Subject: Bench magnifier lamp

Hello,

We supply repair benches and beauty salons. Our customers do fine work for hours and need both hands free, so we want a magnifier desk lamp: a lit lens on an adjustable arm with a free-standing base. We expect to sell 20,000 a year. Works cost should stay under 40 euros.

The lens should be 3 dioptres, with a clear view at least 100 mm across and at least 500 lm of daylight-white light on the work. With the head level, users need the lens anywhere from 250 to 550 mm above the bench. It must reach 450 mm beyond the front of the base and, at full reach, 250 mm to either side. The head should tilt 40 degrees up and 60 down, turn 70 degrees to each side and roll 90 degrees each way.

One hand must move the arm with less than 10 N, and it must stay where it is left. The base must not lift when the head is moved at full reach. Expect fifty moves a day for five years. The lamp must stand on a 6 degree slope in any pose. The base may be 260 mm across and the whole lamp may weigh 7.5 kg, as people carry it between benches.

Some customers have bench sockets for a 12.7 mm lamp pin, at least 45 mm deep. The arm must lift off the base and fit them.

It runs indoors on 220 to 240 V from a Europlug, class II, with at least 1.5 m of cord. It may take 10 W, and nothing when off. It must meet the European rules for portable lamps. Many stand by windows: an unused lens must not gather dust or focus the sun.

Regards,
Purchasing

---

## What the reach does to the base

The lens must stand 450 mm ahead of a base that people can carry. Three cases follow:

- **Full reach, hand on the lens.** The arm must move before the base lifts.
- **Up and down.** The lens needs 300 mm of travel with the head level.
- **Bench socket.** The base can't tip there, so nothing limits a careless push.

I place the post 92 mm behind the middle of a 245 mm base. With 290 mm links the lens reaches 610 mm from the middle, or 488 mm beyond the edge. The upper links run from 41 degrees down to 53 up, which gives 290 × (sin 41 + sin 53) = 422 mm of travel.

| Choice | Alternative | Why it loses |
|---|---|---|
| Post at the rear | Post in the middle, reach cut to the 450 mm limit | The upper link shrinks to 160 mm: 160 × 1.455 = 233 mm of travel, not 300 |
| Springs | Friction alone | About 10 N hangs at the wrist. Friction must hold it, so lifting takes at least 20 N |
| Springs | Counterweight 100 mm behind the elbow | 10 × 290 / 100 = 29 N, or 3 kg on top of the arm |
| Parallelograms | Single links | The head changes its angle with every move |
| Iron weight | Concrete in the same room | 2.3 / 7.2, about a third of the mass |

## An arm that stays without being stiff

An outer channel, a narrower inner channel and the brackets at their ends form each parallelogram. The brackets never tilt, so the head keeps its angle. The pivots on a bracket are 22 mm apart, so a spring balances the upper section with about 10 × 290 / 22 = 132 N. The springs lie inside the channels. Two act on the lower section, one against the other, because it leans both ways.

Friction takes up what the springs leave. Each outer pivot has two shoulder screws, tight against a spacer. What remains for the spring washer is 10.5 + 2 − 11.8 = 0.7 mm, where it presses with 110 N. The lower outer link is 1 mm thicker, so its screws have 3 mm shoulders: 10.5 + 3 − 12.8 leaves the same 0.7 mm. For a section, 8 rubbing faces × 110 N × 0.25 × 4 mm = 0.9 N m, or about 3 N at the head with the upper links level. As the screws are tight and locked, fifty moves a day can't turn them.

The inner link is one part, used in both sections. This saves a progressive die, which the 40 euros call for.

## Keeping the base down

The weight is open at the front, so its mass lies behind the middle. A low bow carries its sole over the front feet. The post is screwed to the weight alone, and the plastic shell takes none of the arm's moment.

At full reach I estimate the lamp's centre of mass at 46 mm ahead of the middle. The front foot is at 103.5 mm, so a push on the lens lifts the base at 69 N × 57.5 / 507 = 7.8 N. The arm moves at about 3 N.

The swivel stops at 30 degrees each way. At 90 degrees the arm's moment, roughly 6 N m, would put the centre 6 / 69 = 87 mm to the side, only about 5 mm inside the line of the feet. The stop is a flat on the 12.7 mm pin and a ridge in the post. The pin itself lifts out and fits the bench sockets. The cord enters the arm's foot, so it goes along.

## Three axes with mains inside

The tilt joint is clamped between two linings: 0.45 × 600 N × 2 faces × 9.5 mm = 5.1 N m. The head needs about 1.3 N m, and 10 N on the lens adds 2.5. Disc springs keep the clamp force as the linings wear.

Two thin wires in one unbroken insulating sleeve run from the foot to the head, inside the links and through the hollow joints. They cross each joint near its axis. Roll stops at 135 degrees each way keep them from being wound up.

## Light round the glass, and a lid over it

A ring of 56 LEDs lies outside the 127 mm lens and lights the work from all sides. The sight opening is 120 mm. A foam ring takes up the tolerance of the glass. The switch comes before the driver, so the lamp draws nothing when off. An opaque lid is hinged to the head, where it can't get lost.

## How the pieces are made

| Pieces | Material | Process and what it asks |
|---|---|---|
| Weight | Cast iron | Sand casting, painted. Seat and openings are cast in; only two holes are drilled and tapped. This serves the cost |
| Post | Aluminium A380 | Die casting, then drilling; draft on the cores |
| Knuckles, neck cap, tilt cups | Zinc | Die casting, chrome plating; draft, thin even walls |
| Links | Steel S355, 1 mm; the lower outer link 2 mm | Stamping and forming, pivot holes reamed in line, powder coat |
| Bracket plates | Steel S355, 2 mm | Stamping, zinc plating. Both sides of a bracket use the same plate |
| Swivel pin, spacers, shoulder pins | Steel C10C | Cold heading, then little machining |
| Springs | Spring steel | Coiling, hooks at both ends |
| Base shells, joint covers, lock knob, tilt cap | ABS | Injection moulding; draft, cored bosses |
| Head shells, bezel, cord grip | PC-ABS V0 | The same; flame-retardant round the switch and driver |
| Lid, light cover | PC, PC V0 | Injection moulding |
| Tilt lever | PA6-GF30 | Moulded over a nut |
| LED ring, driver | FR4 | Etched and reflowed |

At 20,000 a year the moulds and dies pay. The hidden weight needs no better surface than a painted casting.

Bought parts include the lens, switch, cord with plug, strain relief, screws, rivets, washers, disc springs and feet.

## Order of assembly

1. Screw the post to the weight, add shell and tub, and stick on the feet.
2. Build the brackets round the inner links and rivet them. Hook the springs, then screw on the outer links.
3. Stand the arm in the post and fit the lock knob.
4. Thread the lead through the head joint as it is built.
5. Fit everything that is wired into the upper head shell. The lower shell carries no wire and closes it.
6. Bolt the head to the wrist, draw the lead through the links, splice it to the cord and close the covers.
7. Fit the tilt lever, then test insulation and light.

## Check against the brief

| Target | Verdict |
|---|---|
| 3 dioptres, view 100 mm | Met: 3 dioptres, 120 mm |
| 500 lm | To be tested; needs 63 lm/W at 8 W. Daylight white, above 5300 K, has still to be specified for the LEDs |
| Lens at 250 to 550 mm | Met: 221 to 627 mm wherever the lower section stands |
| 450 mm ahead, 250 mm aside | Met: 488 mm; 702 × sin 30 = 351 mm |
| Tilt 40 up, 60 down | Met: 45 and 70 degrees |
| Turn 70 degrees each way | Met: 95, but 82 on one side if a wing of the tilt lever points at the neck |
| Roll 90 degrees each way | Met: 135 |
| Under 10 N, stays put | To be tested; estimated at 2.4 to 7 N |
| Base stays down | To be tested; estimated to lift at 5.1 N on the head's far rim, where the arm moves at about 3 N, see below |
| Five years of fifty moves a day | To be tested over 50 × 365 × 5 = 91,250 moves; the fatigue of the spring hooks has to be worked out first |
| 6 degree slope | To be tested; estimated to stand to about 20 degrees |
| Base 260 mm, mass 7.5 kg | Met: 245 mm, or 257 mm over the lock knob; about 7.0 kg, or 7.2 kg if the casting fills the 1 mm of room above it |
| 12.7 mm socket, 45 mm deep | Met: 12.7 mm pin, 43 mm long |
| Europlug, 1.5 m cord | Met: 1.7 m |
| 10 W, nothing when off | 0 W when off: met. 8 W when on is planned, to be tested from 220 to 240 V |
| Class II and lamp rules | To be tested, with emission and surge |
| Dust and sun | Met with the lid shut, 154 mm across over a 127 mm lens; it has no seal. Nothing shuts it, and an open lens can still focus the sun, so a warning must be added to the head |
| 40 euros | Not costed; pieces, tools and assembly must be priced before release. Served by the common inner link, common plates and as-cast weight |

The weak spots come from my trade-offs:

- **Little margin at full reach.** With the arm swivelled fully, a 230 mm base would lift at about 4 N on the lens. A push on the head's far rim might lift it before the arm moves. More friction would make this worse. So the base reaches 15 mm further forward, as a round 245 mm, and its front feet with it. With the arm swivelled, the lamp's centre of mass lies about 45 mm inside the line of the feet and the far rim 607 mm outside, so a push there lifts the base at 69 × 45 / 607 = 5.1 N. The arm moves at about 3 N, but both are estimates and have to be tested.
- **Short ranges.** The lower section moves only 29 degrees and the swivel 60 in all. That keeps the load over the base.
- **Bench sockets.** With the arm on its reach stop, I estimate that 1 mm links would yield from about 40 N at the head joint. A careless hand can push with 60 N. The free-standing base lifts at about 15 N there and so protects them; a socket doesn't. The lower link alone bears on that stop, so it is stamped from 2 mm sheet, which yields from about 40 × 2 = 80 N. This costs about 0.17 kg, whose 0.08 N m at most the friction holds, and 1 mm more width on each side of the link and the joint covers.
- **Driver.** Only its bare board is drawn here; its circuit has still to be checked.

design.py (build123d, millimetres) builds the pieces and their assembly, and ends with product, the parts list, where each made piece names the folder of its shop programs. Its other words: bodies: what moves as one, the first standing still; joins: how the copies of a body hold; joints: a tree, each at 0 in the pose drawn; flexible: thin and springy; stops: copies that meet at the end of a range; loops: pins that close a linkage; springs: their two ends; cables: drawn only; order: each copy with the way it comes from, and how far; show: about six seconds of the product at work; set: formed after fitting; comes_out: pulls right out; yearly: how many are made in a year; spec: the ratings, loads, sizes and flows of such a product. Part 1 of 2:

FILE: design.py
"""LED magnifier desk lamp: a weighted base, two spring-balanced parallelograms, a three-axis joint and a lit lens."""

import functools
import math

from build123d import *


WALL, DRAFT = 2, 1
ADD, CUT, KEEP = Mode.ADD, Mode.SUBTRACT, Mode.INTERSECT


def polar(r, angle):
    return Vector(r, 0).rotate(Axis.Z, angle)


LOWER_ANGLE, UPPER_ANGLE, TILT_ANGLE, ROLL_ANGLE, LID_ANGLE = 101.7, 12.3, 4.2, 18, 66.5

# Base
BASE_R, BASE_TOP, BASE_SEAM, BASE_WALL = 122.5, 35.5, 19.5, 2.5
TRAY_R, TRAY_Z, ISLAND_R = 88.5, 31, 17
FOOT_H, FOOT_CIRCLE, FEET, TUB_R = 1.5, 103.5, 12, 111
CLAMP_RIB, CLAMP_RIB_R = 1, 30  # a ring under the tray presses on the weight; the tray gives as the casting's thickness varies
WEIGHT_R, WEIGHT_Z0, WEIGHT_PARTING, WEIGHT_Z1, WEIGHT_HOLE = 116, FOOT_H + BASE_WALL, 16.5, TRAY_Z - BASE_WALL - CLAMP_RIB, 20
WEIGHT_FRONT, WEIGHT_BOW, BOW_FILLET = 35, 101, 3  # its front is open, so that its mass lies behind the middle; a low bow stands over the front feet
WEIGHT_GATE = 111.5  # a flat on its side, where the gate is cut off
BASE_SCREWS = [polar(92.5, 45 + 90 * k) for k in range(4)]
BASE_SCREW_Z = BASE_SEAM - BASE_WALL
POST_X, POST_TOP, POST_D, POST_BORE = -92, 77.5, 20.4, 12.8
SEAT_Z, SEAT_X, SEAT_W, SEAT_CORNER = 20.5, -73, 57, 9  # the post's seat in the weight
FLANGE_T, POST_SCREWS = 4, [(0, 18.5), (0, -18.5)]
LOCK_Z, LOCK_BOSS, KNOB_R, KNOB_T, KNOB_RIM = 44.5, 14.5, 17.5, 13, -6
PIN_D, PIN_L, PIN_HEAD, LEAD_IN = 12.7, 43, (15, 23.5), 1.5  # 12.7 mm, as lamp clamps take it
PIN_Z, GROOVE_D, GROOVE_W, FLAT_X, FLAT_L = POST_TOP + 1.5, 10.2, 6.3, 2.5, 17.5
SWIVEL, BORE_DEPTH, LOCK_D = 30, 25, 5  # the round bore ends above the lock screw
RIVET_Z, RIVET_HOLE = (7, 19), 4.2  # above the pin's shoulder

# Arm. Its pieces are drawn in side view, with z across the arm.
LINK, SPACING, BACK = 290, 22, 8  # between pivots; between the links' pivots; pivot to a link's back
LOWER_SET, UPPER_SET = 152, 96  # the way from the inner pivot to the outer one
SHEET, LOWER_SHEET, PLATE_T, PLATE_GAP, NYLON_T = 1, 2, 2, 16, 0.8  # the lower outer link takes the load of the reach stop
PLATE_OUT = PLATE_GAP / 2 + PLATE_T
END_OUT = PLATE_OUT + NYLON_T + SHEET
LOWER_OUT = END_OUT + LOWER_SHEET - SHEET  # the lower outer link is thicker on its outside
OUTER_HALF, OUTER_CORNER, LOWER_DEPTH, UPPER_DEPTH = 9.6, 3.4, 28, 25
INNER_HALF, INNER_EDGE, BEND_R = 7.7, 11.5, 1.5
INNER_WEB_END, INNER_SLOT, INNER_PILOT = -2, (240, 270), 222
INNER_EAR = [(INNER_WEB_END, BEND_R + SHEET - BACK, 0), (-6.5, -5, 3), (-6.5, 4, 4), (-1, INNER_EDGE, 3)]
TAB_X, TAB_W, TAB_PITCH, TAB_Y, TAB_OVER, TAB_HOLE = 80, 40, 31, 14.5, 5, 3.2  # the springs' anchor
BOLT_D, BOLT_SHOULDER, BOLT_HOLE, EAR_R = 5.5, 2, 5.53, 6.2  # the outer links turn on the shoulders of DIN 923 M4 screws, in reamed holes
SPACER_D, SPACER_END, SPACER_HOLE, SPACER_OUT = 7, 6.05, 6, PLATE_OUT + 0.5  # its knurled ends stand proud and carry the nylon washers
PIVOT_WAVE = SPACER_OUT + BOLT_SHOULDER - END_OUT  # the room that a tight screw leaves its spring washer
LONG_SHOULDER = BOLT_SHOULDER + LOWER_SHEET - SHEET  # for the lower outer link
AXLE_D, AXLE_HOLE, AXLE_END, AXLE_HEAD = 5.96, 6, 4.2, (5.4, 0.5)  # the inner links turn on riveted pins, in reamed holes
SPRING_D, SPRING_WIRE = 12.5, 2
CLOSED = math.degrees(math.asin((INNER_EDGE + SPACER_D / 2) / SPACING))  # the inner link meets a spacer
LOWER_RANGE, UPPER_RANGE = (80, LOWER_SET - CLOSED), (UPPER_SET - 180 + CLOSED, UPPER_SET - CLOSED)
LOWER_B, UPPER_B = polar(-SPACING, LOWER_SET), polar(-SPACING, UPPER_SET)
ORIGIN, ELBOW_A, TILT_AT = Vector(0, 0), Vector(42, 19.5), Vector(48, -18)
FOOT = Vector(-70.5, 135)  # each bracket's origin is its first outer pivot
ELBOW = FOOT + polar(LINK, LOWER_ANGLE)
WRIST = ELBOW + ELBOW_A + polar(LINK, UPPER_ANGLE)
TAIL, TAIL_SEAT, STOP_D, STOP_L = 26, Vector(-21.5, BACK - OUTER_CORNER + 1), 4, 26  # the lower link's tail stops its reach on a pin in the foot
REACH_STOP = TAIL_SEAT.rotate(Axis.Z, LOWER_RANGE[0])
TILT_RANGE, TILT_STOP_R, TILT_STOP_HOLE = (-70, 45), 7.35, 4.1  # the stop pin stands behind the tilt bolt
TILT_STOP = TILT_AT - Vector(TILT_STOP_R, 0)
RIVETS = [Vector(POST_X, PIN_Z + z) - FOOT for z in RIVET_Z]
CORD_D = 4  # the flat supply cord, 3.8 x 6.3 at most, is drawn round
LEAD_D, WIRE_D, SPLICE_L = 4, 1.6, 14  # from the foot to the head, two FEP wires of 0.5 mm2 run in one unbroken silicone-glass sleeve
CORD_BORE, CORD_HOLE, RELIEF_HOLE, CORD_AT = 6.4, 9, 10, Vector(-3, -36.5)
SQUARE = 6.6  # for the square neck of a DIN 603 M6 bolt

# Joint covers: corners (x, y, radius), screw, locating peg
COVER_HALF, COVER_EDGE, MOUTH_HALF, BOSS_D, PEG_D, COVER_SEAT = 18.5, 3, END_OUT + 0.6, 6, 3, 14
COVERS = {
    "foot": ([(-31.5, -55, 4), (10, -55, 8), (25.5, -34, 60), (33.5, -6.5, 6), (1, 17.5, 14), (-15.5, 3, 60), (-31.5, -16, 16)], Vector(-16, -29), Vector(13, -33)),
    "elbow": ([(-11, -7.5, 10), (23, -21.5, 10), (50, -8.5, 8), (57.5, 27, 10), (42, 35, 20), (16, 25, 80), (-8.5, 11, 12)], Vector(19, 7), Vector(30, 13)),
    "wrist": ([(-18.5, -38, 15), (51, -28.5, 4), (53, -10, 4), (4, 15.5, 10), (-9, 11, 8)], Vector(19, -8), Vector(16, -20)),
}
HOOD, HOOD_HALF = [(2, -4, 3.5), (31, -6, 3.5), (29, 6.8, 3.5), (2, 14, 3.5)], 14  # the raised step on top of the wrist cover

# Head joint: x forward, z up
BARREL_R, BARREL_H, FIBRE_T, KNUCKLE_ARM, SWING_X, HUB_R, RIM_R = 12, 13.5, 1, 17, 33, 4.8, 9.6
TILT_HALF, FIBRE_D, FIBRE_BORE = PLATE_GAP / 2 - FIBRE_T, 23, 19
CHANNEL_DEPTH, CHANNEL_MOUTH, STOP_DEPTH = 6.5, (150, 310), 4.5  # the lead's channel and the stop's groove lie in opposite faces of the tilt knuckle
BARREL_FLOOR, PORT_Y, PORT_Z, SLEEVE_D = 4, (-3.6, 2), -6.4, 7  # the lead enters the hollow swing barrel by a port, and passes the sleeve nut
RIB_X, RIB_Z, WING, WING_Z = 18.5, -11.5, 17, 7.5  # the rib under the knuckle's arm; the tilt lever's wings
CUP_H, CUP_FLOOR, CUP_BORE = 9.5, 2.8, 19.5
CUP_DRAFT, SKIRT_D, SKIRT_L = 2, 19.2, 2.8  # the tilt cap's skirt is glued in the cup's drafted bore
STEM_D, NECK_X, CAP_D, CAP_T = 19, 22.5, 37, 5.5
SPIGOT_D, SPIGOT_BORE, COLLAR_D, COLLAR_L, CAP_BORE, CAP_HUB = 12, 7.2, 14.4, 3.5, 12.3, 11.5
THROAT_W, THROAT_X = 6.6, 14.8  # where the lead passes from the barrel into the spigot
ROLL, LUG, SWING = 135, 30, 95
WAVE_T, ROLL_WAVE, DISC_T, TILT_DISC = 0.5, 0.9, 0.6, 0.8  # spring washers are drawn as plain rings of their fitted height
WASHER_T, THRUST_T, CLIP_T, DISC_Z = 1.6, 0.5, 1.2, BARREL_H - 1
CLIP_X = NECK_X + CAP_HUB + 2 * THRUST_T + ROLL_WAVE  # the wave washer lies between two shims
EAR_T, EAR_X, EAR_Y = 3, 6, 13  # the cap's ears

# Head: the origin is the middle of the lens, on the seam
HEAD_R, HEAD_TOP, HEAD_BOTTOM, NECK_END, NECK_Z, SEAM = 94, 10.5, -15, -195, 15, 0.1
HEAD_ROWS = [  # half width, seam, top, bottom, width of the upper and of the lower shoulder; at even steps to the neck's end
    (HEAD_R, 0, HEAD_TOP, HEAD_BOTTOM, 17, 12.5), (92.5, 0, HEAD_TOP, HEAD_BOTTOM, 17.5, 12.5), (88, 0, HEAD_TOP, HEAD_BOTTOM, 18.5, 13.5),
    (80.5, 0, HEAD_TOP, HEAD_BOTTOM, 21, 15), (69.5, 0.5, 11, HEAD_BOTTOM, 25, 17), (57, 1.5, 13, HEAD_BOTTOM, 28, 18),
    (45.5, 3.5, 16.5, -13.5, 28, 19), (36, 6, 21, -11, 25, 19), (29, 9, 25.5, -8.5, 22, 19), (24.5, 11.5, 29.5, -6.5, 20, 19),
    (21.5, 13.5, 32, -5, 19, 18.5), (20, 14.5, 33.5, -4.5, 18.5, 18.5), (19, NECK_Z, 34, -4, 18, 18)]
LENS_R, LENS_CURVE, LENS_EDGE, SIGHT_R = 63.5, 347, 2.4, 60  # 127 mm, 3 dioptres
BEZEL_R, RIB_R, RIBS, BEZEL_FOOT = 73, 70, 160, 5
FOAM_T, FOAM_GAP = 3, 2.1  # the ring between lens and bezel, free and squeezed
WINDOW_R, LEDGE_Z = 77, -12.5  # the light cover's opening
LED_R, LEDS, BOARD_T, RING_IN, RING_OUT, RING_Z = 73, 56, 1.6, 67.5, 78.5, -3
RING_SCREWS, RING_TAB = [polar(82.5, a) for a in (60, 115, -115, -60)], (-87.5, 20)
HEAD_SCREWS, HEAD_SCREW_Z = [polar(85.5, s * a) for a in (30, 90, 140) for s in (1, -1)], -8
NECK_SCREWS, NECK_SCREW_Z = [(-176.5, s * 13) for s in (1, -1)], NECK_Z - 3.5
CAP_SCREWS = [(NECK_END + EAR_X, s * EAR_Y) for s in (1, -1)]
DRIVER_X, DRIVER_Z, DRIVER_HOLES = -118, -1, [(-17, 0), (19, 0)]
DRIVER_OUTLINE = [(-23, -16, 2), (23, -16, 2), (23, 27, 2), (-23, 16, 2)]
MAINS_PADS, LAMP_PADS, RING_PADS = [(-19.5, 11), (-19.5, -11)], [(20.5, 15.5), (20.5, 21)], [(-84.5, 0), (-84.5, -7)]
GRIP_X, GRIP_GAP, GRIP_PITCH, GRIP_T = -165, 3, 14, 3  # the grip holds the lead on the roll axis
GRIP_Z = NECK_Z - GRIP_GAP / 2
PILOT, CLEAR, HEAD_ROOM = 2.3, 3.2, 6.2  # for 2.9 mm tapping screws
SWITCH_X, SWITCH_Z, SWITCH_SLOPE, SWITCH_D, SWITCH_HOLE = -150, 29.2, 11, 16, 15
SWITCH = Pos(SWITCH_X, 0, SWITCH_Z) * Rot(0, SWITCH_SLOPE, 0)
LID_R, LID_RISE, LID_OPEN, HINGE_X, HINGE_Z, EYE_R, EYE_W, SADDLE_W = 77, 6, 95, -87, 9, 4, 12, 19
LID_Z = HEAD_TOP - 0.3
HINGE_D, HINGE_L, HINGE_BORE = 3, 24, 3.2
HAUNCH = [(HINGE_X + 4.8, 8.4), (-LID_R - 0.5, 8.9), (3 - LID_R, LID_Z + 0.2)]  # the underside of the lid's tongue
LID_PRELOAD = 0.25  # the lid's wave washers are drawn as plain rings of their free height, this far into its eye


def outline(corners):
    """A polygon from corners (x, y) or (x, y, radius)."""
    points = [tuple(c)[:2] for c in corners]
    clockwise = sum((b[0] - a[0]) * (b[1] + a[1]) for a, b in zip(points, points[1:] + points[:1])) > 0
    with BuildSketch() as sketch:
        Polygon(*(points[::-1] if clockwise else points), align=None)
        for x, y, r in (c for c in map(tuple, corners) if len(c) > 2 and c[2]):
            fillet(sketch.vertices().sort_by_distance((x, y, 0))[0], r)
    return sketch.face()


def turn(corners, mode=ADD):
    """Revolves corners (r, z) about Z."""
    return revolve(Plane.XZ * outline(corners), Axis.Z, mode=mode)


def taper(d, z0, z1, draft=DRAFT):
    """A round boss or core, d across at z0, that narrows by its draft toward z1."""
    h, plane = abs(z1 - z0), Plane((0, 0, z0), (1, 0, 0), (0, 0, z1 - z0))
    return Solid.make_cone(d / 2, d / 2 - h * math.tan(math.radians(draft)), h, plane) if draft else Solid.make_cylinder(d / 2, h, plane)


def prism(face, h, angle=DRAFT):
    """A face drawn out by h along its normal, narrowing by its draft."""
    plane = Plane(face.center(), z_dir=face.normal_at() * math.copysign(1, h))
    with BuildPart() as part:
        extrude(face, h)
        draft([f for f in part.faces() if abs(f.normal_at().dot(plane.z_dir)) < 0.5], plane, angle)
    return part.part


def sector(inner, outer, start, end):
    with BuildSketch() as sketch:
        Circle(outer)
        Circle(inner, mode=CUT)
        add(outline([(0, 0), *(polar(2 * outer, start + (end - start) * k / 3) for k in range(4))]), mode=KEEP)
    return sketch.face()


# ---- Base

@functools.cache
def base_body(inset=0):
    """The base shell's outside, or a surface that lies inset under it."""
    i = inset
    with BuildPart() as tray:
        turn([(0, TRAY_Z - i), (TRAY_R - 4 + i / 2, TRAY_Z - i, 3 + i), (TRAY_R + 4 + i / 2, 2 * BASE_TOP - TRAY_Z - i + 4.5), (0, 2 * BASE_TOP - TRAY_Z - i + 4.5)])
        with Locations((POST_X, 0)):
            add(taper(2 * ISLAND_R + 10 - i, TRAY_Z - i - 1, BASE_TOP + 10, 40), mode=CUT)
    with BuildPart() as body:
        turn([(0, BASE_SEAM - i), (BASE_R - i, BASE_SEAM - i), (BASE_R - 0.2 - i, 24.5 - 0.6 * i, 3 - i), (106.5 - i / 3, 33 - i, 6 - i), (TRAY_R + 2, BASE_TOP - i, 6), (0, BASE_TOP - i)])
        add(tray, mode=CUT)
    return body.part


def post_body(grow=0):
    """The post's column and the boss of its lock screw."""
    foot = SEAT_Z + FLANGE_T - 1
    with BuildPart() as boss:
        with BuildSketch(Plane.YZ):
            add(outline([(-6.2 - grow, foot), (6.2 + grow, foot), (5.5 + grow, LOCK_Z + 5.7, 5.4), (-5.5 - grow, LOCK_Z + 5.7, 5.4)]))
        extrude(amount=-20)
        add(taper(2 * (LOCK_BOSS + grow) + 1, foot, POST_TOP, 1.4), mode=KEEP)
    with BuildPart() as body:
        add([taper(POST_D + 2 * grow, POST_TOP, foot, -1.3), boss.part])
    return body.part


def make_base_shell():
    with BuildPart() as shell:
        add(base_body())
        add(base_body(BASE_WALL), mode=CUT)
        with Locations(*BASE_SCREWS):
            add(taper(7.6, BASE_TOP - 1.5, BASE_SEAM))
            add(taper(2.8, BASE_SEAM, BASE_TOP - 2.5, 0.5), mode=CUT)
        with Locations((POST_X, 0)):
            add(post_body(0.5), mode=CUT)
        turn([(CLAMP_RIB_R - 0.6, WEIGHT_Z1), (CLAMP_RIB_R + 0.6, WEIGHT_Z1), (CLAMP_RIB_R + 0.8, TRAY_Z - 1), (CLAMP_RIB_R - 0.8, TRAY_Z - 1)])
    return shell.part


def make_base_tub():
    with BuildPart() as tub:
        turn([(0, FOOT_H), (TUB_R, FOOT_H, 3), (120, 14.5, 3), (BASE_R - 1.05, BASE_SEAM - 1.4), (BASE_R - 1, BASE_SEAM), (119.7, BASE_SEAM), (119.5, BASE_SEAM + 2),
              (118.4, BASE_SEAM + 2), (117.7, 15.8, 2), (TUB_R - 1.5, WEIGHT_Z0, 1), (0, WEIGHT_Z0)])
        with Locations(*BASE_SCREWS):
            add(taper(12.2, WEIGHT_Z0 - 1, BASE_SEAM))
            add([taper(8, FOOT_H, BASE_SCREW_Z), taper(4, BASE_SCREW_Z, BASE_SEAM)], mode=CUT)
    return tub.part


def weight_blank():
    """As cast, with the post's seat and the holes for the rear bosses. The front bosses stand in the window behind its bow."""
    with BuildSketch() as window:
        Circle(WEIGHT_BOW)
        split(bisect_by=Plane.YZ.offset(WEIGHT_FRONT))
        fillet(window.vertices(), 5)
    flat = Pos(0, -WEIGHT_GATE - WEIGHT_R) * Face.make_rect(2 * WEIGHT_R, 2 * WEIGHT_R)
    with BuildPart() as blank:
        turn([(0, WEIGHT_Z0), (TUB_R - 3.5, WEIGHT_Z0, 3), (WEIGHT_R, WEIGHT_PARTING), (WEIGHT_R - 0.3, 21, 3), (WEIGHT_R - 6.5, WEIGHT_Z1, 3), (0, WEIGHT_Z1)])
        root = Vector(WEIGHT_FRONT - BOW_FILLET, WEIGHT_PARTING)
        extrude(Plane.XZ * outline([(root.X, root.Y, BOW_FILLET), (BASE_R, root.Y), (BASE_R, BASE_TOP), root + polar(BASE_TOP - root.Y, 90 + 2 * DRAFT)]), BASE_R, both=True, mode=CUT)
        for z in (WEIGHT_Z0 - 1, WEIGHT_Z1 + 1):
            add([prism(Pos(0, 0, WEIGHT_PARTING) * face, z - WEIGHT_PARTING, -2) for face in (window.face(), flat)], mode=CUT)
            with Locations(*BASE_SCREWS[1:3]):
                add(taper(WEIGHT_HOLE, WEIGHT_PARTING, z, -2), mode=CUT)
        with BuildSketch(Plane.XY.offset(SEAT_Z)), Locations((SEAT_X - 30, 0)):
            RectangleRounded(60, SEAT_W, SEAT_CORNER)
        seat = extrude(amount=WEIGHT_Z1 - SEAT_Z + 1, taper=-5, mode=Mode.PRIVATE)
        add(seat.fillet(2, seat.edges().group_by(Axis.Z)[0]), mode=CUT)
    return blank.part


def make_weight():
    with BuildPart() as weight:
        add(weight_blank())
        with Locations((POST_X, 0)), Locations(*POST_SCREWS):
            add(taper(5, 0, SEAT_Z, 0), mode=CUT)
    return weight.part


def post_blank():
    """As cast. The swivel pin's flat lands on either face of a ridge in the bore. A pin that is put in the wrong way stands on the ridge, above the lock screw."""
    floor = POST_TOP - BORE_DEPTH
    with BuildPart() as blank:
        with BuildSketch(Plane.XY.offset(SEAT_Z)):
            RectangleRounded(31.5, 51, 13)
        extrude(amount=FLANGE_T, taper=1.5)
        add(post_body())
        add(taper(POST_BORE - 0.6, POST_TOP, floor, 1.4), mode=CUT)
        with BuildSketch(mode=Mode.PRIVATE) as pocket:
            Circle(POST_BORE / 2 + 0.05)
            crest = Vector((FLAT_X + 0.05) / math.cos(math.radians(SWIVEL)), 0)
            add(outline([(crest.X, 0, 2), crest + polar(12, SWIVEL - 90), crest + polar(12, 90 - SWIVEL)]), mode=CUT)
        add(prism(Pos(0, 0, floor) * pocket.face(), SEAT_Z - floor, -1.8), mode=CUT)
        with Locations(*POST_SCREWS):
            add(taper(6, SEAT_Z, SEAT_Z + FLANGE_T, 4), mode=CUT)
    return blank.part


def make_post():
    floor = POST_TOP - BORE_DEPTH
    with BuildPart() as post:
        add(post_blank())
        add([taper(POST_BORE, floor, POST_TOP, 0), Solid.make_cone(POST_BORE / 2, 0, 0.3 * POST_BORE, Plane((0, 0, floor), z_dir=(0, 0, -1)))], mode=CUT)
        add(taper(POST_BORE + 2 * LEAD_IN, POST_TOP, POST_TOP - LEAD_IN - 0.5, 45), mode=CUT)
        with Locations(Plane.YZ.location * Pos(0, LOCK_Z)):
            add(taper(LOCK_D, 0, -20, 0), mode=CUT)
    return post.part


def lobes(inset=0):
    with BuildSketch() as sketch:
        Circle(KNOB_R - inset)
        with PolarLocations(KNOB_R + 7, 3, 60):
            Circle(13 + inset, mode=CUT)
        fillet(sketch.vertices(), 4 - inset)
    return sketch.face()


def make_lock_knob():
    """Moulded over the head of the lock screw, which bears at z = 0."""
    with BuildPart() as knob:
        add(prism(Pos(0, 0, KNOB_RIM) * lobes(), KNOB_T, 4))
        fillet(knob.edges().group_by(Axis.Z)[-1], 1.2)
        add(prism(Pos(0, 0, KNOB_RIM) * lobes(WALL), KNOB_T - WALL, 4), mode=CUT)
        add([taper(14, KNOB_RIM + KNOB_T - 1, -2), taper(11, -2, KNOB_RIM - 1.5)])
        add(make_lock_screw(), mode=CUT)
    return knob.part

def swivel_blank():
    with BuildPart() as blank:
        with BuildSketch():
            RectangleRounded(PIN_HEAD[0], PLATE_GAP, 2)
        extrude(amount=PIN_HEAD[1])
        groove = LOCK_Z - PIN_Z
        turn([(0, 0), (PIN_D / 2, 0), (PIN_D / 2, groove + GROOVE_W / 2), (GROOVE_D / 2, groove + GROOVE_W / 2), (GROOVE_D / 2, groove - GROOVE_W / 2),
              (PIN_D / 2, groove - GROOVE_W / 2), (PIN_D / 2, LEAD_IN - PIN_L), (PIN_D / 2 - LEAD_IN, -PIN_L), (0, -PIN_L)])
    return blank.part


def make_swivel_pin():
    """Its flat runs out in a ramp, so that no step catches on the post."""
    with BuildPart() as pin:
        add(swivel_blank())
        with BuildSketch(Plane.XZ):
            add(outline([(FLAT_X, -PIN_L), (FLAT_X + 5, -PIN_L), (FLAT_X + 5, FLAT_L + 5 - PIN_L), (FLAT_X, FLAT_L - PIN_L)]))
            with Locations(*[(0, z) for z in RIVET_Z]):
                Circle(RIVET_HOLE / 2)
        extrude(amount=PLATE_GAP, both=True, mode=CUT)
    return pin.part

# ---- Arm

def plate_layout(joint):
    """Ears (place, radius) that the outline wraps, and round holes (place, diameter)."""
    _, screw, peg = COVERS[joint]
    spacers, axles, ears, more = {
        "foot": ([ORIGIN], [LOWER_B], [RIVETS[0], peg, LOWER_B, ORIGIN, RIVETS[0] + Vector(0, 26)], [(REACH_STOP, STOP_D), (CORD_AT, RELIEF_HOLE), *((p, RIVET_HOLE) for p in RIVETS)]),
        "elbow": ([ORIGIN, ELBOW_A], [LOWER_B, ELBOW_A + UPPER_B], [ORIGIN, LOWER_B, ELBOW_A + UPPER_B, ELBOW_A], []),
        "wrist": ([ORIGIN], [UPPER_B], [ORIGIN, UPPER_B], [(TILT_STOP, TILT_STOP_HOLE)]),
    }[joint]
    holes = [*((p, SPACER_HOLE) for p in spacers), *((p, AXLE_END) for p in axles), (screw, BOSS_D + 0.4), (peg, PEG_D + 0.2), *more]
    return [(p, EAR_R) for p in ears] + [(TILT_AT, 7.5)] * (joint == "wrist"), holes


def wrapped(ears):
    """The outline round circles (place, radius), taken anticlockwise."""
    ways = [(b - a).normalized().rotate(Axis.Z, -math.degrees(math.acos((r - s) / (b - a).length))) for (a, r), (b, s) in zip(ears, ears[1:] + ears[:1])]
    with BuildSketch() as sketch:
        with BuildLine():
            for k, (a, r) in enumerate(ears):
                b, s = ears[(k + 1) % len(ears)]
                TangentArc(a + ways[k - 1] * r, a + ways[k] * r, tangent=ways[k - 1].rotate(Axis.Z, 90))
                Line(a + ways[k] * r, b + ways[k] * s)
        make_face()
    return sketch.sketch


def plate(joint):
    ears, holes = plate_layout(joint)
    with BuildPart() as part:
        with BuildSketch() as sketch:
            add(wrapped(ears))
            if joint == "wrist":
                with Locations(TILT_AT):
                    Circle(FIBRE_D / 2)
                    fillet(sketch.vertices().sort_by_distance(TILT_AT - Vector(8, 0))[:2], 1.5)
                    RectangleRounded(SQUARE, SQUARE, 0.75, mode=CUT)
            for place, d in holes:
                with Locations(place):
                    Circle(d / 2, mode=CUT)
        extrude(amount=PLATE_T)
    return part.part


def make_foot_plate():
    return plate("foot")


def make_elbow_plate():
    return plate("elbow")


def make_wrist_plate():
    return plate("wrist")


def both_ends(corners):
    return corners + [(LINK - x, *rest) for x, *rest in reversed(corners)]


@functools.cache
def outer_form(inset=0):
    """The outer link's outside (or inside): a channel whose ends step out to straddle the plates."""
    step, shift, deep = END_OUT - OUTER_HALF, inset * 0.3, -32

    def channel(half):
        return Plane.YZ.offset(-30) * outline([(deep, inset - half), (BACK - inset, inset - half, OUTER_CORNER - inset), (BACK - inset, half - inset, OUTER_CORNER - inset), (deep, half - inset)])

    with BuildPart() as end:
        crease = outline([(-45, 20), (3 - shift, 20), (34.5 - shift, -6 - shift, 14), (35.5 - shift, deep - 10), (-45, deep - 10)])
        add(prism(Pos(0, 0, OUTER_HALF - OUTER_CORNER - inset) * crease, OUTER_CORNER + step + 1, 50))
        mirror(about=Plane.XY)
        extrude(channel(END_OUT), 75, (1, 0, 0), mode=KEEP)
    with BuildPart() as form:
        extrude(channel(OUTER_HALF), LINK + 60, (1, 0, 0))
        add([*end.solids(), *(s.mirror(Plane.YZ.offset(LINK / 2)) for s in end.solids())])
    return form.part


def outer_side(depth, tail):
    corner = BACK - OUTER_CORNER
    corners = both_ends([(6, BACK + 2, 0), (6, corner, 0), (-6, corner, 4), (-6, -6, 5), (10, -9, 2), (16, BACK - depth, 1)])
    if tail:
        corners[1:5] = [(6, corner, 4), (-TAIL, corner, 1), (-TAIL, -3, 4), (11.5, -12.5, 2)]
    return corners


def outer_link(depth, sheet=SHEET, tail=False):
    with BuildPart() as link:
        add(outer_form(SHEET - sheet))
        add(outer_form(SHEET), mode=CUT)
        extrude(outline(outer_side(depth, tail)), 20, both=True, mode=KEEP)
        with Locations((0, 0), (LINK, 0)):
            Cylinder(BOLT_HOLE / 2, 40, mode=CUT)
        if tail:
            with Locations(TAIL_SEAT + Vector(0, 0.2)):
                Cylinder(STOP_D / 2 + 0.2, 40, mode=CUT)
    return link.part


def make_lower_link():
    return outer_link(LOWER_DEPTH, LOWER_SHEET, tail=True)


def make_upper_link():
    return outer_link(UPPER_DEPTH)


def make_inner_link():
    h, r, t = INNER_HALF, BEND_R, SHEET
    with BuildPart() as link:
        extrude(Plane.YZ.offset(-10) * outline([(20, -h), (-BACK, -h, r + t), (-BACK, h, r + t), (20, h), (20, h - t), (t - BACK, h - t, r), (t - BACK, t - h, r), (20, t - h)]), LINK + 20, (1, 0, 0))
        extrude(outline(both_ends([(INNER_WEB_END, -BACK - 1, 0), *INNER_EAR])), 20, both=True, mode=KEEP)
        tab = [(INNER_EDGE, -h), (TAB_Y, -h, r + t), (TAB_Y, TAB_OVER), (TAB_Y - t, TAB_OVER), (TAB_Y - t, t - h, r), (INNER_EDGE, t - h)]
        extrude(Plane.YZ.offset(TAB_X) * outline(tab), TAB_W / 2, both=True)
        with Locations((0, 0), (LINK, 0)):
            Cylinder(AXLE_HOLE / 2, 40, mode=CUT)
        with BuildSketch(Plane.XZ), Locations((TAB_X, 0)), GridLocations(TAB_PITCH, 0, 2, 1):
            Circle(TAB_HOLE / 2)
        extrude(amount=-TAB_Y, mode=CUT)
        with BuildSketch(Plane.XZ):
            SlotCenterPoint((sum(INNER_SLOT) / 2, 0), (INNER_SLOT[1], 0), 4)
            with Locations((INNER_PILOT, 0)):
                Circle(2)
        extrude(amount=BACK, mode=CUT)
    return link.part


def two_ended(half):
    """The profile (r, z) of a pin, from that of its upper half."""
    return [(r, -z) for r, z in reversed(half)] + half


SPACER_PROFILE = two_ended([(SPACER_D / 2, PLATE_GAP / 2), (SPACER_END / 2, PLATE_GAP / 2), (SPACER_END / 2, SPACER_OUT - 0.2), (SPACER_END / 2 - 0.2, SPACER_OUT), (0, SPACER_OUT)])


def make_spacer():
    with BuildPart() as spacer:
        turn(SPACER_PROFILE)
        Cylinder(2, 2 * SPACER_OUT, mode=CUT)  # M4
    return spacer.part


def make_shoulder_pin():
    """As riveted: its ends fill the plates' holes."""
    (head, high), r = AXLE_HEAD, AXLE_END / 2
    with BuildPart() as pin:
        turn(two_ended([(AXLE_D / 2, PLATE_GAP / 2), (r, PLATE_GAP / 2), (r, PLATE_OUT), (head / 2, PLATE_OUT), (head / 2 - 0.3, PLATE_OUT + high), (0, PLATE_OUT + high)]))
    return pin.part


# Each spring pulls from a spacer to a hole in an inner link's tab. The counter spring opposes the lower one,
# so that the lower section is balanced when it leans back too.
def anchor(pivot, x, angle):
    return pivot + Vector(x - TAB_PITCH / 2, TAB_Y - SHEET / 2).rotate(Axis.Z, angle)


LOWER_HOOKS = (FOOT, anchor(FOOT + LOWER_B, TAB_X, LOWER_ANGLE))
COUNTER_HOOKS = (ELBOW, anchor(FOOT + LOWER_B, TAB_X + TAB_PITCH, LOWER_ANGLE))
UPPER_HOOKS = (ELBOW + ELBOW_A, anchor(ELBOW + ELBOW_A + UPPER_B, LINK - TAB_X, UPPER_ANGLE))


def spring_length(hooks):
    """Between the middles of the hooks' wires."""
    return round((hooks[1] - hooks[0]).length + (SPACER_D + SPRING_WIRE) / 2 - 0.3, 1)


def spring(hooks):
    """The coils as a tube and each open hook as a ring"""
    length, coil = spring_length(hooks), (SPRING_D - SPRING_WIRE) / 2
    with BuildPart() as part:
        add(Pos(0, 0, 2 * coil) * ring(SPRING_D - 2 * SPRING_WIRE, SPRING_D, length - 4 * coil))
        for z, s in ((coil, 1), (length - coil, -1)):
            revolve(Pos(0, 0, z) * Face(Wire.make_circle(SPRING_WIRE / 2, Plane((coil, 0, 0)))), Axis((0, 0, z), (0, 1, 0)))
            with Locations((0, 0, z + s * coil)):
                Box(SPRING_D - SPRING_WIRE, SPRING_WIRE - 0.2, SPRING_WIRE - 0.2)
        add(taper(2 * SPRING_D, 0, length, 0), mode=KEEP)
    return part.part


def make_lower_spring():
    return spring(LOWER_HOOKS)


def make_counter_spring():
    return spring(COUNTER_HOOKS)


def make_upper_spring():
    return spring(UPPER_HOOKS)


def mouth(a, b, first, last, gap=1):
    """What two links on the pivots a and b sweep, from the way first (on a's side) to the way last."""
    side = 90 if first > last else -90
    p, q = a + polar(BACK + gap, first + side), b + polar(BACK + 1, last - side)
    return outline([p, p + polar(70, first), (a + b) / 2 + polar(70, (first + last) / 2), q + polar(70, last), q, b, a])


def cushion(corners, half, inset):
    """A drafted block with a round edge, or the room that lies inset inside it."""
    corners = [(Vector(x, y), r) for x, y, r in corners]
    normals = [(b - a).normalized().rotate(Axis.Z, 90) for (a, _), (b, _) in zip(corners, corners[1:] + corners[:1])]
    moved = [(p + (m + n) * inset / (1 + m.dot(n)), r - inset) for (p, r), m, n in zip(corners, normals[-1:] + normals, normals)]
    with BuildPart() as body:
        add(prism(outline([(p.X, p.Y, r) for p, r in moved]), half - inset))
        fillet(body.edges().group_by(Axis.Z)[-1], COVER_EDGE - inset)
    return body.part


@functools.cache
def cover_body(joint, inset=0):
    with BuildPart() as body:
        add(cushion(COVERS[joint][0], COVER_HALF, inset))
        if joint == "wrist":
            add(cushion(HOOD, HOOD_HALF, inset))
    return body.part


@functools.cache
def cover_openings(joint):
    low, up = LOWER_RANGE, UPPER_RANGE
    mouths = {
        "foot": [(mouth(ORIGIN, LOWER_B, low[1], low[0], 2), LOWER_OUT + 0.6), (Pos(POST_X - FOOT.X, PIN_Z - FOOT.Y) * Face.make_rect(PIN_HEAD[0] + 0.8, 8), PLATE_OUT + 0.4)],
        "elbow": [(mouth(ORIGIN, LOWER_B, low[0] + 160, low[1] + 180), LOWER_OUT + 0.6), (mouth(ELBOW_A, ELBOW_A + UPPER_B, up[1], up[0]), MOUTH_HALF)],  # the back wall ends bluntly
        "wrist": [(mouth(ORIGIN, UPPER_B, up[0] + 180, up[1] + 180), MOUTH_HALF), (Pos(TILT_AT + Vector(7, 0)) * Rot(0, 0, -8) * Face.make_rect(22, 40), COVER_HALF + 1)],
    }[joint]
    with BuildPart() as openings:
        for face, half in mouths:
            add(prism(face, half))
        if joint == "wrist":
            with Locations(TILT_AT):
                add(taper(2 * BARREL_R + 1.4, 0, COVER_HALF + 1))
    return openings.part


def cover(joint, screwed, far):
    """One half. The screw's head lies in one half and its thread in the other."""
    _, screw, peg = COVERS[joint]
    inside = COVER_HALF - WALL
    with BuildPart() as half:
        add(cover_body(joint))
        add([cover_body(joint, WALL), cover_openings(joint)], mode=CUT)
        with Locations(peg):
            add([taper(PEG_D + 0.1, inside, PLATE_GAP / 2), prism(Pos(0, 0, inside) * Face.make_rect(PEG_D + 3, 1.3), PLATE_OUT - inside)])
        with Locations(screw):
            add(taper(BOSS_D, inside, 0, 0.5))
            if screwed:
                add(taper(HEAD_ROOM + 3, inside, COVER_SEAT - WALL))
                add([taper(HEAD_ROOM + 0.2, COVER_HALF, COVER_SEAT), taper(CLEAR + 0.2, COVER_SEAT, 0, 0.5)], mode=CUT)
            else:
                add(taper(PILOT + 0.1, 0, inside, 0.5), mode=CUT)
        if far and joint == "foot":
            with Locations(CORD_AT):
                add(taper(CORD_HOLE, inside, COVER_HALF, 0), mode=CUT)
    return half.part.mirror(Plane.XY) if far else half.part


def make_foot_cover_front():
    return cover("foot", True, False)


def make_foot_cover_back():
    return cover("foot", False, True)


def make_elbow_cover_front():
    return cover("elbow", False, False)


def make_elbow_cover_back():
    return cover("elbow", True, True)


def make_wrist_cover_front():
    return cover("wrist", False, False)


def make_wrist_cover_back():
    return cover("wrist", True, True)


# ---- Head joint

def half_barrel(face, end):
    """Half of the swing hinge, from its friction face to its end."""
    with BuildPart() as barrel:
        add(taper(2 * BARREL_R, face, end))
        fillet(barrel.edges().filter_by(GeomType.CIRCLE).sort_by_distance((0, 0, end))[0], 2)
    return barrel.part


@functools.cache
def port_core():
    """The hollow of the lower half barrel, with the lead's port. Its corners are rounded."""
    (near, far), back = PORT_Y, -BARREL_R - 2.8
    with BuildSketch() as plan:
        Circle(RIM_R)
        add(outline([(back, near, 1), (0, near), (0, far), (back, far, 1)]))
        fillet(plan.vertices().filter_by_position(Axis.X, -RIM_R, -HUB_R), 1.5)
    with BuildPart() as core:
        add([prism(Pos(0, 0, PORT_Z) * plan.face(), BARREL_H - PORT_Z, -1.5), taper(2 * RIM_R - 0.6, PORT_Z + 1, BARREL_FLOOR - BARREL_H, 3)])
        fillet(core.edges().group_by(Axis.Z)[0], 1)
    return core.part


@functools.cache
def tilt_channel():
    """The lead's way under the tilt bolt and along the arm, in the far face. Its mouth is wider than the tilt."""
    far = Plane.XZ.offset(-TILT_HALF)
    with BuildSketch() as plan:
        Circle(RIM_R)
        add([sector(RIM_R - 2, BARREL_R + 2, *CHANNEL_MOUTH), Pos(9, 0) * Face.make_rect(10, KNUCKLE_ARM - 6.5)])
        fillet(plan.vertices().filter_by(lambda v: abs(Vector(v).length - RIM_R) < 0.01), 1)
        Circle(HUB_R, mode=CUT)
    with BuildSketch() as well, Locations((14.5, 0)):
        RectangleRounded(10, KNUCKLE_ARM - 5.5, 2)
    with BuildPart() as channel:
        add([prism(far * plan.face(), CHANNEL_DEPTH, 2), prism(far * well.face(), TILT_HALF + 3, 2)])
    return channel.part


@functools.cache
def tilt_pockets():
    """The stop pin's blind groove in the near face, and a pocket that evens the walls."""
    pin = math.degrees(math.asin((STOP_D / 2 + 0.05) / TILT_STOP_R))
    first, last = 180 - pin - TILT_RANGE[1], 180 + pin - TILT_RANGE[0]
    with BuildSketch() as plan:
        add([sector(TILT_STOP_R - 2.3, TILT_STOP_R + 2.3, a, b) for a, b in ((first, last), (last + 24, 410))])
        fillet(plan.vertices(), 1)
    return [prism(Plane.XZ.offset(TILT_HALF) * face, -STOP_DEPTH, 2) for face in plan.faces()]


def make_tilt_knuckle():
    top, end = KNUCKLE_ARM / 2, SWING_X - 8
    with BuildPart() as knuckle:
        with BuildSketch(mode=Mode.PRIVATE) as side:
            Circle(BARREL_R)
            add(outline([(0, top), (0, -top), (RIB_X - 1, -top, 1.5), (RIB_X + 0.5, RIB_Z, 1.5), (end, RIB_Z), (end, top)]))
            fillet(side.vertices().filter_by_position(Axis.X, 5, BARREL_R - 1), 4)
        add([prism(Plane.XZ * side.face(), s * TILT_HALF) for s in (1, -1)])
        add([tilt_channel(), *tilt_pockets()], mode=CUT)
        with Locations(Plane.XZ):
            add([taper(6.1, 0, s * TILT_HALF, -2) for s in (1, -1)], mode=CUT)
        with Locations((SWING_X, 0)):
            add(half_barrel(-FIBRE_T, -BARREL_H))
            add([taper(2 * BARREL_R + 0.6, -FIBRE_T, BARREL_H, -2), port_core(), taper(SLEEVE_D + 0.1, -BARREL_H, -FIBRE_T, -1.5)], mode=CUT)
    return knuckle.part


@functools.cache
def throat_core():
    """The hollow of the upper half barrel, and a throat with round corners whose roof slopes down to the spigot's bore."""
    roof = BARREL_H - BARREL_FLOOR - 0.5
    with BuildSketch() as plan:
        Circle(RIM_R)
        RectangleRounded(THROAT_X, THROAT_W, 1, align=(Align.MIN, Align.CENTER))
        fillet(plan.vertices().filter_by_position(Axis.X, HUB_R, RIM_R), 2)
    with BuildPart() as core:
        add([prism(plan.face(), roof, 1.8), prism(plan.face(), -BARREL_H, -1.8)])
        extrude(Plane.XZ * outline([(THROAT_X + 1, THROAT_W / 2 - 0.6), (THROAT_X + 1, roof + 1), (4, roof + 1), (RIM_R - 1.5, roof - 2.2, 3)]), BARREL_R, both=True, mode=CUT)
    return core.part


def spigot_bore():
    r, end = SPIGOT_BORE / 2, CLIP_X + 4
    with BuildPart() as bore:
        revolve(outline([(THROAT_X - 1, 0), (THROAT_X - 1, r - 0.55), (end - 0.8, r, 1.5), (end, r + 0.7), (end, 0)]), Axis.X)
    return bore.part


def make_swing_knuckle():
    face, r = NECK_X - CAP_T, SPIGOT_D / 2
    with BuildPart() as knuckle:
        revolve(outline([(0, 0), (0, STEM_D / 2), (face - 0.5, STEM_D / 2, 0.8), (face - 0.3, COLLAR_D / 2), (face + COLLAR_L, COLLAR_D / 2), (face + COLLAR_L, r), (CLIP_X, r), (CLIP_X, 5),
                         (CLIP_X + CLIP_T + 0.1, 5), (CLIP_X + CLIP_T + 0.1, r), (CLIP_X + 3.4, r), (CLIP_X + 4, r - 0.6), (CLIP_X + 4, 0)]), Axis.X)
        add(half_barrel(0, BARREL_H))
        extrude(Plane.YZ.offset(face - 1.5) * sector(r, STEM_D / 2 - 0.2, -LUG / 2, LUG / 2), COLLAR_L + 1.2)  # roll stop
        add([taper(2 * BARREL_R + 0.6, 0, -BARREL_H, -2), throat_core(), taper(SLEEVE_D + 0.1, BARREL_H, 0, -1.5), taper(12.6, DISC_Z, BARREL_H, -5), spigot_bore()], mode=CUT)
    return knuckle.part


def neck_cap_blank():
    """Drawn along z, which is the neck's axis; its ears lie along x."""
    block = 180 - ROLL - LUG / 2
    with BuildPart() as cap:
        turn([(0, -CAP_T), (13, -CAP_T, 8), (CAP_D / 2 - 0.1, -2.5, 2), (CAP_D / 2, 0), (8.4, 0), (8.2, CAP_HUB), (0, CAP_HUB)])
        with BuildSketch():
            RectangleRounded(2 * EAR_Y + 7, EAR_T, 0.8)
        extrude(amount=CAP_HUB - 1, taper=0.6)
        with BuildSketch(mode=Mode.PRIVATE) as race:  # for the roll stop's lug
            Circle(STEM_D / 2 + 0.25)
            add(sector(COLLAR_D / 2 + 0.35, 12, 180 - block, 180 + block), mode=CUT)
        add(prism(Pos(0, 0, -CAP_T) * race.sketch.face(), COLLAR_L), mode=CUT)
        add(taper(CAP_BORE - 0.5, CAP_HUB, -CAP_T, 1.6), mode=CUT)
    return cap.part


def make_neck_cap():
    with BuildPart() as cap:
        add(neck_cap_blank())
        add(taper(CAP_BORE, -CAP_T, CAP_HUB, 0), mode=CUT)
        with BuildSketch(Plane.XZ), Locations((EAR_Y, EAR_X), (-EAR_Y, EAR_X)):
            Circle(CLEAR / 2)
        extrude(amount=EAR_T, both=True, mode=CUT)
    return cap.part


def make_tilt_cup():
    floor_r = CUP_BORE / 2 - (CUP_H - CUP_FLOOR) * math.tan(math.radians(CUP_DRAFT))
    with BuildPart() as cup:
        turn([(0, 0), (BARREL_R - 0.2, 0, 0.5), (BARREL_R, CUP_H - 1.5), (BARREL_R - 1.2, CUP_H), (CUP_BORE / 2, CUP_H), (floor_r, CUP_FLOOR, 0.6), (0, CUP_FLOOR)])
        with BuildSketch():
            RectangleRounded(SQUARE, SQUARE, 0.75)
        extrude(amount=CUP_FLOOR, taper=-3, mode=CUT)
        with Locations((-TILT_STOP_R, 0)):
            add(taper(TILT_STOP_HOLE, 0, CUP_FLOOR + 1, 0), mode=CUT)
    return cup.part


def make_tilt_cap():
    """Its pip keeps the bolt's square neck in the cup."""
    r = SKIRT_D / 2
    with BuildPart() as cap:
        turn([(0, 1.6), (r - 0.2, 1.2, 0.8), (r, 0), (r, -SKIRT_L), (r - 1.4, -SKIRT_L), (r - 1.5, -0.3, 0.5), (0, 0)])
        add(taper(1.8, 0.5, CUP_FLOOR + 3.9 - CUP_H))
    return cap.part

def make_tilt_lever():
    """Moulded over an M6 nut, which bears at z = 0."""
    top = WING_Z + 7
    with BuildPart() as lever:
        add([taper(15.5, WING_Z, 0), taper(15.5, WING_Z, top, 16)])
        with BuildSketch(Plane.XY.offset(WING_Z)):
            SlotOverall(2 * WING, 4)
        extrude(amount=top - WING_Z, taper=3)
        fillet(lever.edges().group_by(Axis.Z)[-1], 0.8)
        add([hexagon(10, 5.2), taper(6.6, 5.2, top, -DRAFT)], mode=CUT)
    return lever.part


# ---- Head

def shoulder(x, half, seam, crown, width):
    """The rounded edge of a shell, from the seam to its flat."""
    high = crown - seam
    return [(x, half, seam), (x, half - 0.02 * abs(high), seam + 0.58 * high), (x, half - 0.42 * width, crown), (x, half - width, crown)]

@functools.cache
def head_body(side, inset=0):
    """The upper (1) or lower (-1) half of the head: a half ring, and a loft from it to the neck. With inset, a room inside it."""
    step, sections = NECK_END / (len(HEAD_ROWS) - 1), []
    for k, (half, seam, top, bottom, upper, lower) in enumerate(HEAD_ROWS):
        before, after = HEAD_ROWS[max(k - 1, 0)], HEAD_ROWS[min(k + 1, len(HEAD_ROWS) - 1)]
        wall = inset * math.hypot(1, (after[0] - before[0]) / (2 * step) * (k > 0))
        crown, width = (top, upper) if side > 0 else (bottom, lower)
        points = shoulder(k * step - (inset > 0) * (k == len(HEAD_ROWS) - 1), half - wall, seam + side * (SEAM - (inset > 0)), crown - side * inset, width - wall)
        other = [(x, -y, z) for x, y, z in points]
        sections.append(Wire([Edge.make_bezier(*points), Edge.make_line(points[3], other[3]), Edge.make_bezier(*other[::-1]), Edge.make_line(other[0], points[0])]))
        if not k:
            front = Face(Wire([Edge.make_bezier(*other), *Wire.make_polygon([other[3], (0, 0, other[3][2]), (0, 0, other[0][2]), other[0]], close=False).edges()]))
    with BuildPart() as body:
        revolve(front, Axis.Z, 180)
        add(Solid.make_loft(sections))
    return body.part


@functools.cache
def hinge_pocket():
    """The pocket for the lid's eye, with a saddle for the pin on each side. Its back stops the lid."""
    back = HINGE_X - EYE_R - 0.1
    lean = math.tan(math.radians(LID_OPEN - 90))
    with BuildPart() as pocket:
        extrude(Plane.XZ * outline([(back - 12 * lean, HINGE_Z + 12), (back + 4.4 * lean - 0.3, HINGE_Z - 4.4, 2), (HINGE_X + 4.4, HINGE_Z - 4.4, 2), *((x, z - 0.2) for x, z in HAUNCH), (HAUNCH[-1][0], HINGE_Z + 12)]), EYE_W / 2 + WAVE_T, both=True)
        with BuildSketch(Plane.XZ), Locations((HINGE_X, HINGE_Z + 6)):
            SlotCenterToCenter(12, HINGE_BORE, rotation=90)
        extrude(amount=SADDLE_W / 2, both=True)
    return pocket.part


DRIVER_SCREWS = [(DRIVER_X + x, y) for x, y in DRIVER_HOLES]
GRIP_SCREWS = [(GRIP_X, s * GRIP_PITCH / 2) for s in (1, -1)]


def make_upper_shell():
    """It carries all that is wired: joint, grip, switch, driver and LED ring."""
    bosses = ((HEAD_SCREWS, HEAD_SCREW_Z + 2.5, 12), (NECK_SCREWS, NECK_SCREW_Z + 2.5, 12), (RING_SCREWS, RING_Z, 10), (CAP_SCREWS, NECK_Z + EAR_T / 2, 8.5),
              (GRIP_SCREWS, GRIP_Z, 15.5), (DRIVER_SCREWS[:1], DRIVER_Z + BOARD_T, 22), (DRIVER_SCREWS[1:], DRIVER_Z + BOARD_T, 14))
    with BuildPart() as inner:
        turn([(BEZEL_R, HEAD_TOP - WALL), (LID_R + 2, HEAD_TOP - WALL), (LID_R + 7, HEAD_TOP + 5), (BEZEL_R, HEAD_TOP + 5)])
        with BuildSketch(Plane.XY.offset(HINGE_Z - 6.2)), Locations((HINGE_X, 0)):
            RectangleRounded(12.4, EYE_W + 4.5, 2)
        extrude(amount=16, taper=-DRAFT)
        with BuildSketch(Plane.XY.offset(HINGE_Z - 3.2)), Locations((HINGE_X, 0)):
            RectangleRounded(6.8, HINGE_L + 1, 1)
        extrude(amount=12, taper=-DRAFT)
        for places, z, _ in bosses:
            with Locations(*places):
                add(taper(BOSS_D, z, z + 26, -DRAFT))
        with BuildSketch(Plane.XY.offset(GRIP_Z + GRIP_GAP)), Locations((GRIP_X, 0)):  # the saddle over the lead
            Rectangle(1.4, GRIP_PITCH)
        extrude(amount=16, taper=-0.5)
        with BuildSketch(Plane.XY.offset(NECK_Z + EAR_T / 2)), Locations((NECK_END + 2 * EAR_X, 0)), GridLocations(0, 2 * EAR_Y + 2, 1, 2):  # ribs brace the cap's bosses
            Rectangle(2 * EAR_X, 1.4)
        extrude(amount=14, taper=-0.5)
        with Locations(SWITCH):
            add(taper(SWITCH_D + 3, -WALL, 2, -20))
        add(head_body(1, WALL / 2) + taper(2 * HEAD_R - 6, -10, 0.5, 0) + [Pos(p) * taper(BOSS_D + 3, DRIVER_Z, 10, 0) for p in DRIVER_SCREWS], mode=KEEP)
    with BuildPart() as shell:
        add(head_body(1))
        add(head_body(1, WALL), mode=CUT)
        add(inner)
        with BuildSketch(Plane.XY.offset(HINGE_Z - 2.4)), Locations((HINGE_X + 6.5, 0)):  # the floor under the lid's tongue
            RectangleRounded(8, EYE_W + 3.5, 1)
        extrude(amount=4.6, taper=-DRAFT)
        turn([(0, 0), (BEZEL_R + 0.1, 0), (BEZEL_R + 0.3, LID_Z), (LID_R + 0.8, LID_Z), (LID_R + 8, HEAD_TOP + 7), (0, HEAD_TOP + 7)], CUT)
        add(hinge_pocket(), mode=CUT)
        with BuildSketch(Plane.XZ.offset(SADDLE_W / 2), Plane.XZ.offset(-SADDLE_W / 2 - 4)), Locations((HINGE_X, HINGE_Z - 4)):
            SlotCenterToCenter(8, HINGE_BORE, rotation=90)
        extrude(amount=4, mode=CUT)
        for places, z, deep in bosses:
            with Locations(*places):
                add(taper(PILOT + 0.1, z, z + deep, 0.5), mode=CUT)
        with Locations(SWITCH):
            add(taper(SWITCH_D + 0.4, 0, 4, -20), mode=CUT)
        with Locations((SWITCH_X - 0.2, 0, SWITCH_Z)):
            add(taper(SWITCH_HOLE, -6, 6, 0), mode=CUT)
    return shell.part


def make_lower_shell():
    seats = ((HEAD_SCREWS, HEAD_SCREW_Z), (NECK_SCREWS, NECK_SCREW_Z))
    with BuildPart() as inner:
        turn([(WINDOW_R, HEAD_BOTTOM), (WINDOW_R + 3.5, HEAD_BOTTOM), (WINDOW_R + 3, LEDGE_Z), (WINDOW_R, LEDGE_Z)])
        for places, z in seats:
            with Locations(*places):
                add(taper(HEAD_ROOM + 2.6, z + 2.5, z - 16, -DRAFT))
        add(head_body(-1, WALL / 2), mode=KEEP)
    with BuildPart() as shell:
        add(head_body(-1))
        add(head_body(-1, WALL), mode=CUT)
        add(inner)
        with BuildSketch(Plane.XY.offset(HINGE_Z + 0.5)), Locations((HINGE_X, 0)), GridLocations(0, HINGE_L + 5.8, 1, 2):  # two ribs shut the hinge pin in
            Rectangle(1.4, 5)
        extrude(amount=HEAD_BOTTOM + WALL - HINGE_Z - 0.6, taper=-0.5)
        add(taper(2 * WINDOW_R + 0.4, HEAD_BOTTOM - 1, 0, -DRAFT), mode=CUT)
        for places, z in seats:
            with Locations(*places):
                add([taper(HEAD_ROOM, z, z - 18, -DRAFT), taper(CLEAR, z, z + 2.5, 0)], mode=CUT)
    return shell.part


def lens_z(r):
    """The height of the lens's upper face at the radius r."""
    return LENS_EDGE / 2 + math.sqrt(LENS_CURVE**2 - r**2) - math.sqrt(LENS_CURVE**2 - LENS_R**2)


def make_lens():
    with BuildPart() as lens:
        with BuildSketch(Plane.XZ):
            with BuildLine():
                for s in (1, -1):
                    ThreePointArc(*[(r, s * lens_z(r)) for r in (0, LENS_R / 2, LENS_R)])
                for r in (0, LENS_R):
                    Line((r, lens_z(r)), (r, -lens_z(r)))
            make_face()
        revolve()
    return lens.part


def lip_z(r):
    """The underside of the bezel's lip, a cone that follows the lens."""
    return FOAM_GAP + lens_z(LENS_R) + (lens_z(SIGHT_R) - lens_z(LENS_R)) * (LENS_R - r) / (LENS_R - SIGHT_R)


def make_bezel():
    land, under = HEAD_TOP - 1, HEAD_TOP - WALL
    foot, crest = (SIGHT_R, BEZEL_FOOT), (RIB_R, land - 0.6)
    with BuildPart() as rib:
        extrude(Plane.XZ * outline([(foot[0] + 0.3, foot[1]), (crest[0] + 0.3, crest[1] - 0.2), (crest[0] + 0.3, land - 0.05), (foot[0] + 0.3, foot[1] + 0.7)]), 0.6, both=True)
    with BuildPart() as bezel:
        turn([(SIGHT_R + 0.05, lip_z(SIGHT_R + 0.05)), foot, crest, (RIB_R + 0.1, land), (BEZEL_R - 0.15, land), (BEZEL_R - 0.1, under), (BEZEL_R + 3, under), (BEZEL_R + 3.05, under - 1.6),
              (RIB_R + 0.5, under - 1.6), (LENS_R + 0.5, lip_z(LENS_R + 0.5))])
        with PolarLocations(0, RIBS):
            add(rib)
    return bezel.part


def make_light_cover():
    seat, r = -lens_z(SIGHT_R + 0.5), LENS_R + 1
    with BuildPart() as lens_seat:
        turn([(SIGHT_R + 0.5, seat), (r - 0.1, seat), (r, 1.5), (r + 1.5, 1.5), (r + 2.4, HEAD_BOTTOM + WALL, 0.6), (WINDOW_R - 2.3, HEAD_BOTTOM + WALL, 0.6), (WINDOW_R - 2, LEDGE_Z + 1.8),
              (WINDOW_R + 2.4, LEDGE_Z + 1.8), (WINDOW_R + 2.5, LEDGE_Z), (WINDOW_R - 0.1, LEDGE_Z), (WINDOW_R - 0.2, HEAD_BOTTOM, 0.6), (r + 0.3, HEAD_BOTTOM, 1.5), (r, seat - WALL), (SIGHT_R + 0.55, seat - WALL)])
    return lens_seat.part


LIFT = Pos(LID_R, 0, LID_Z - 5) * Rot(0, 78, 0)  # the axis of the finger lift
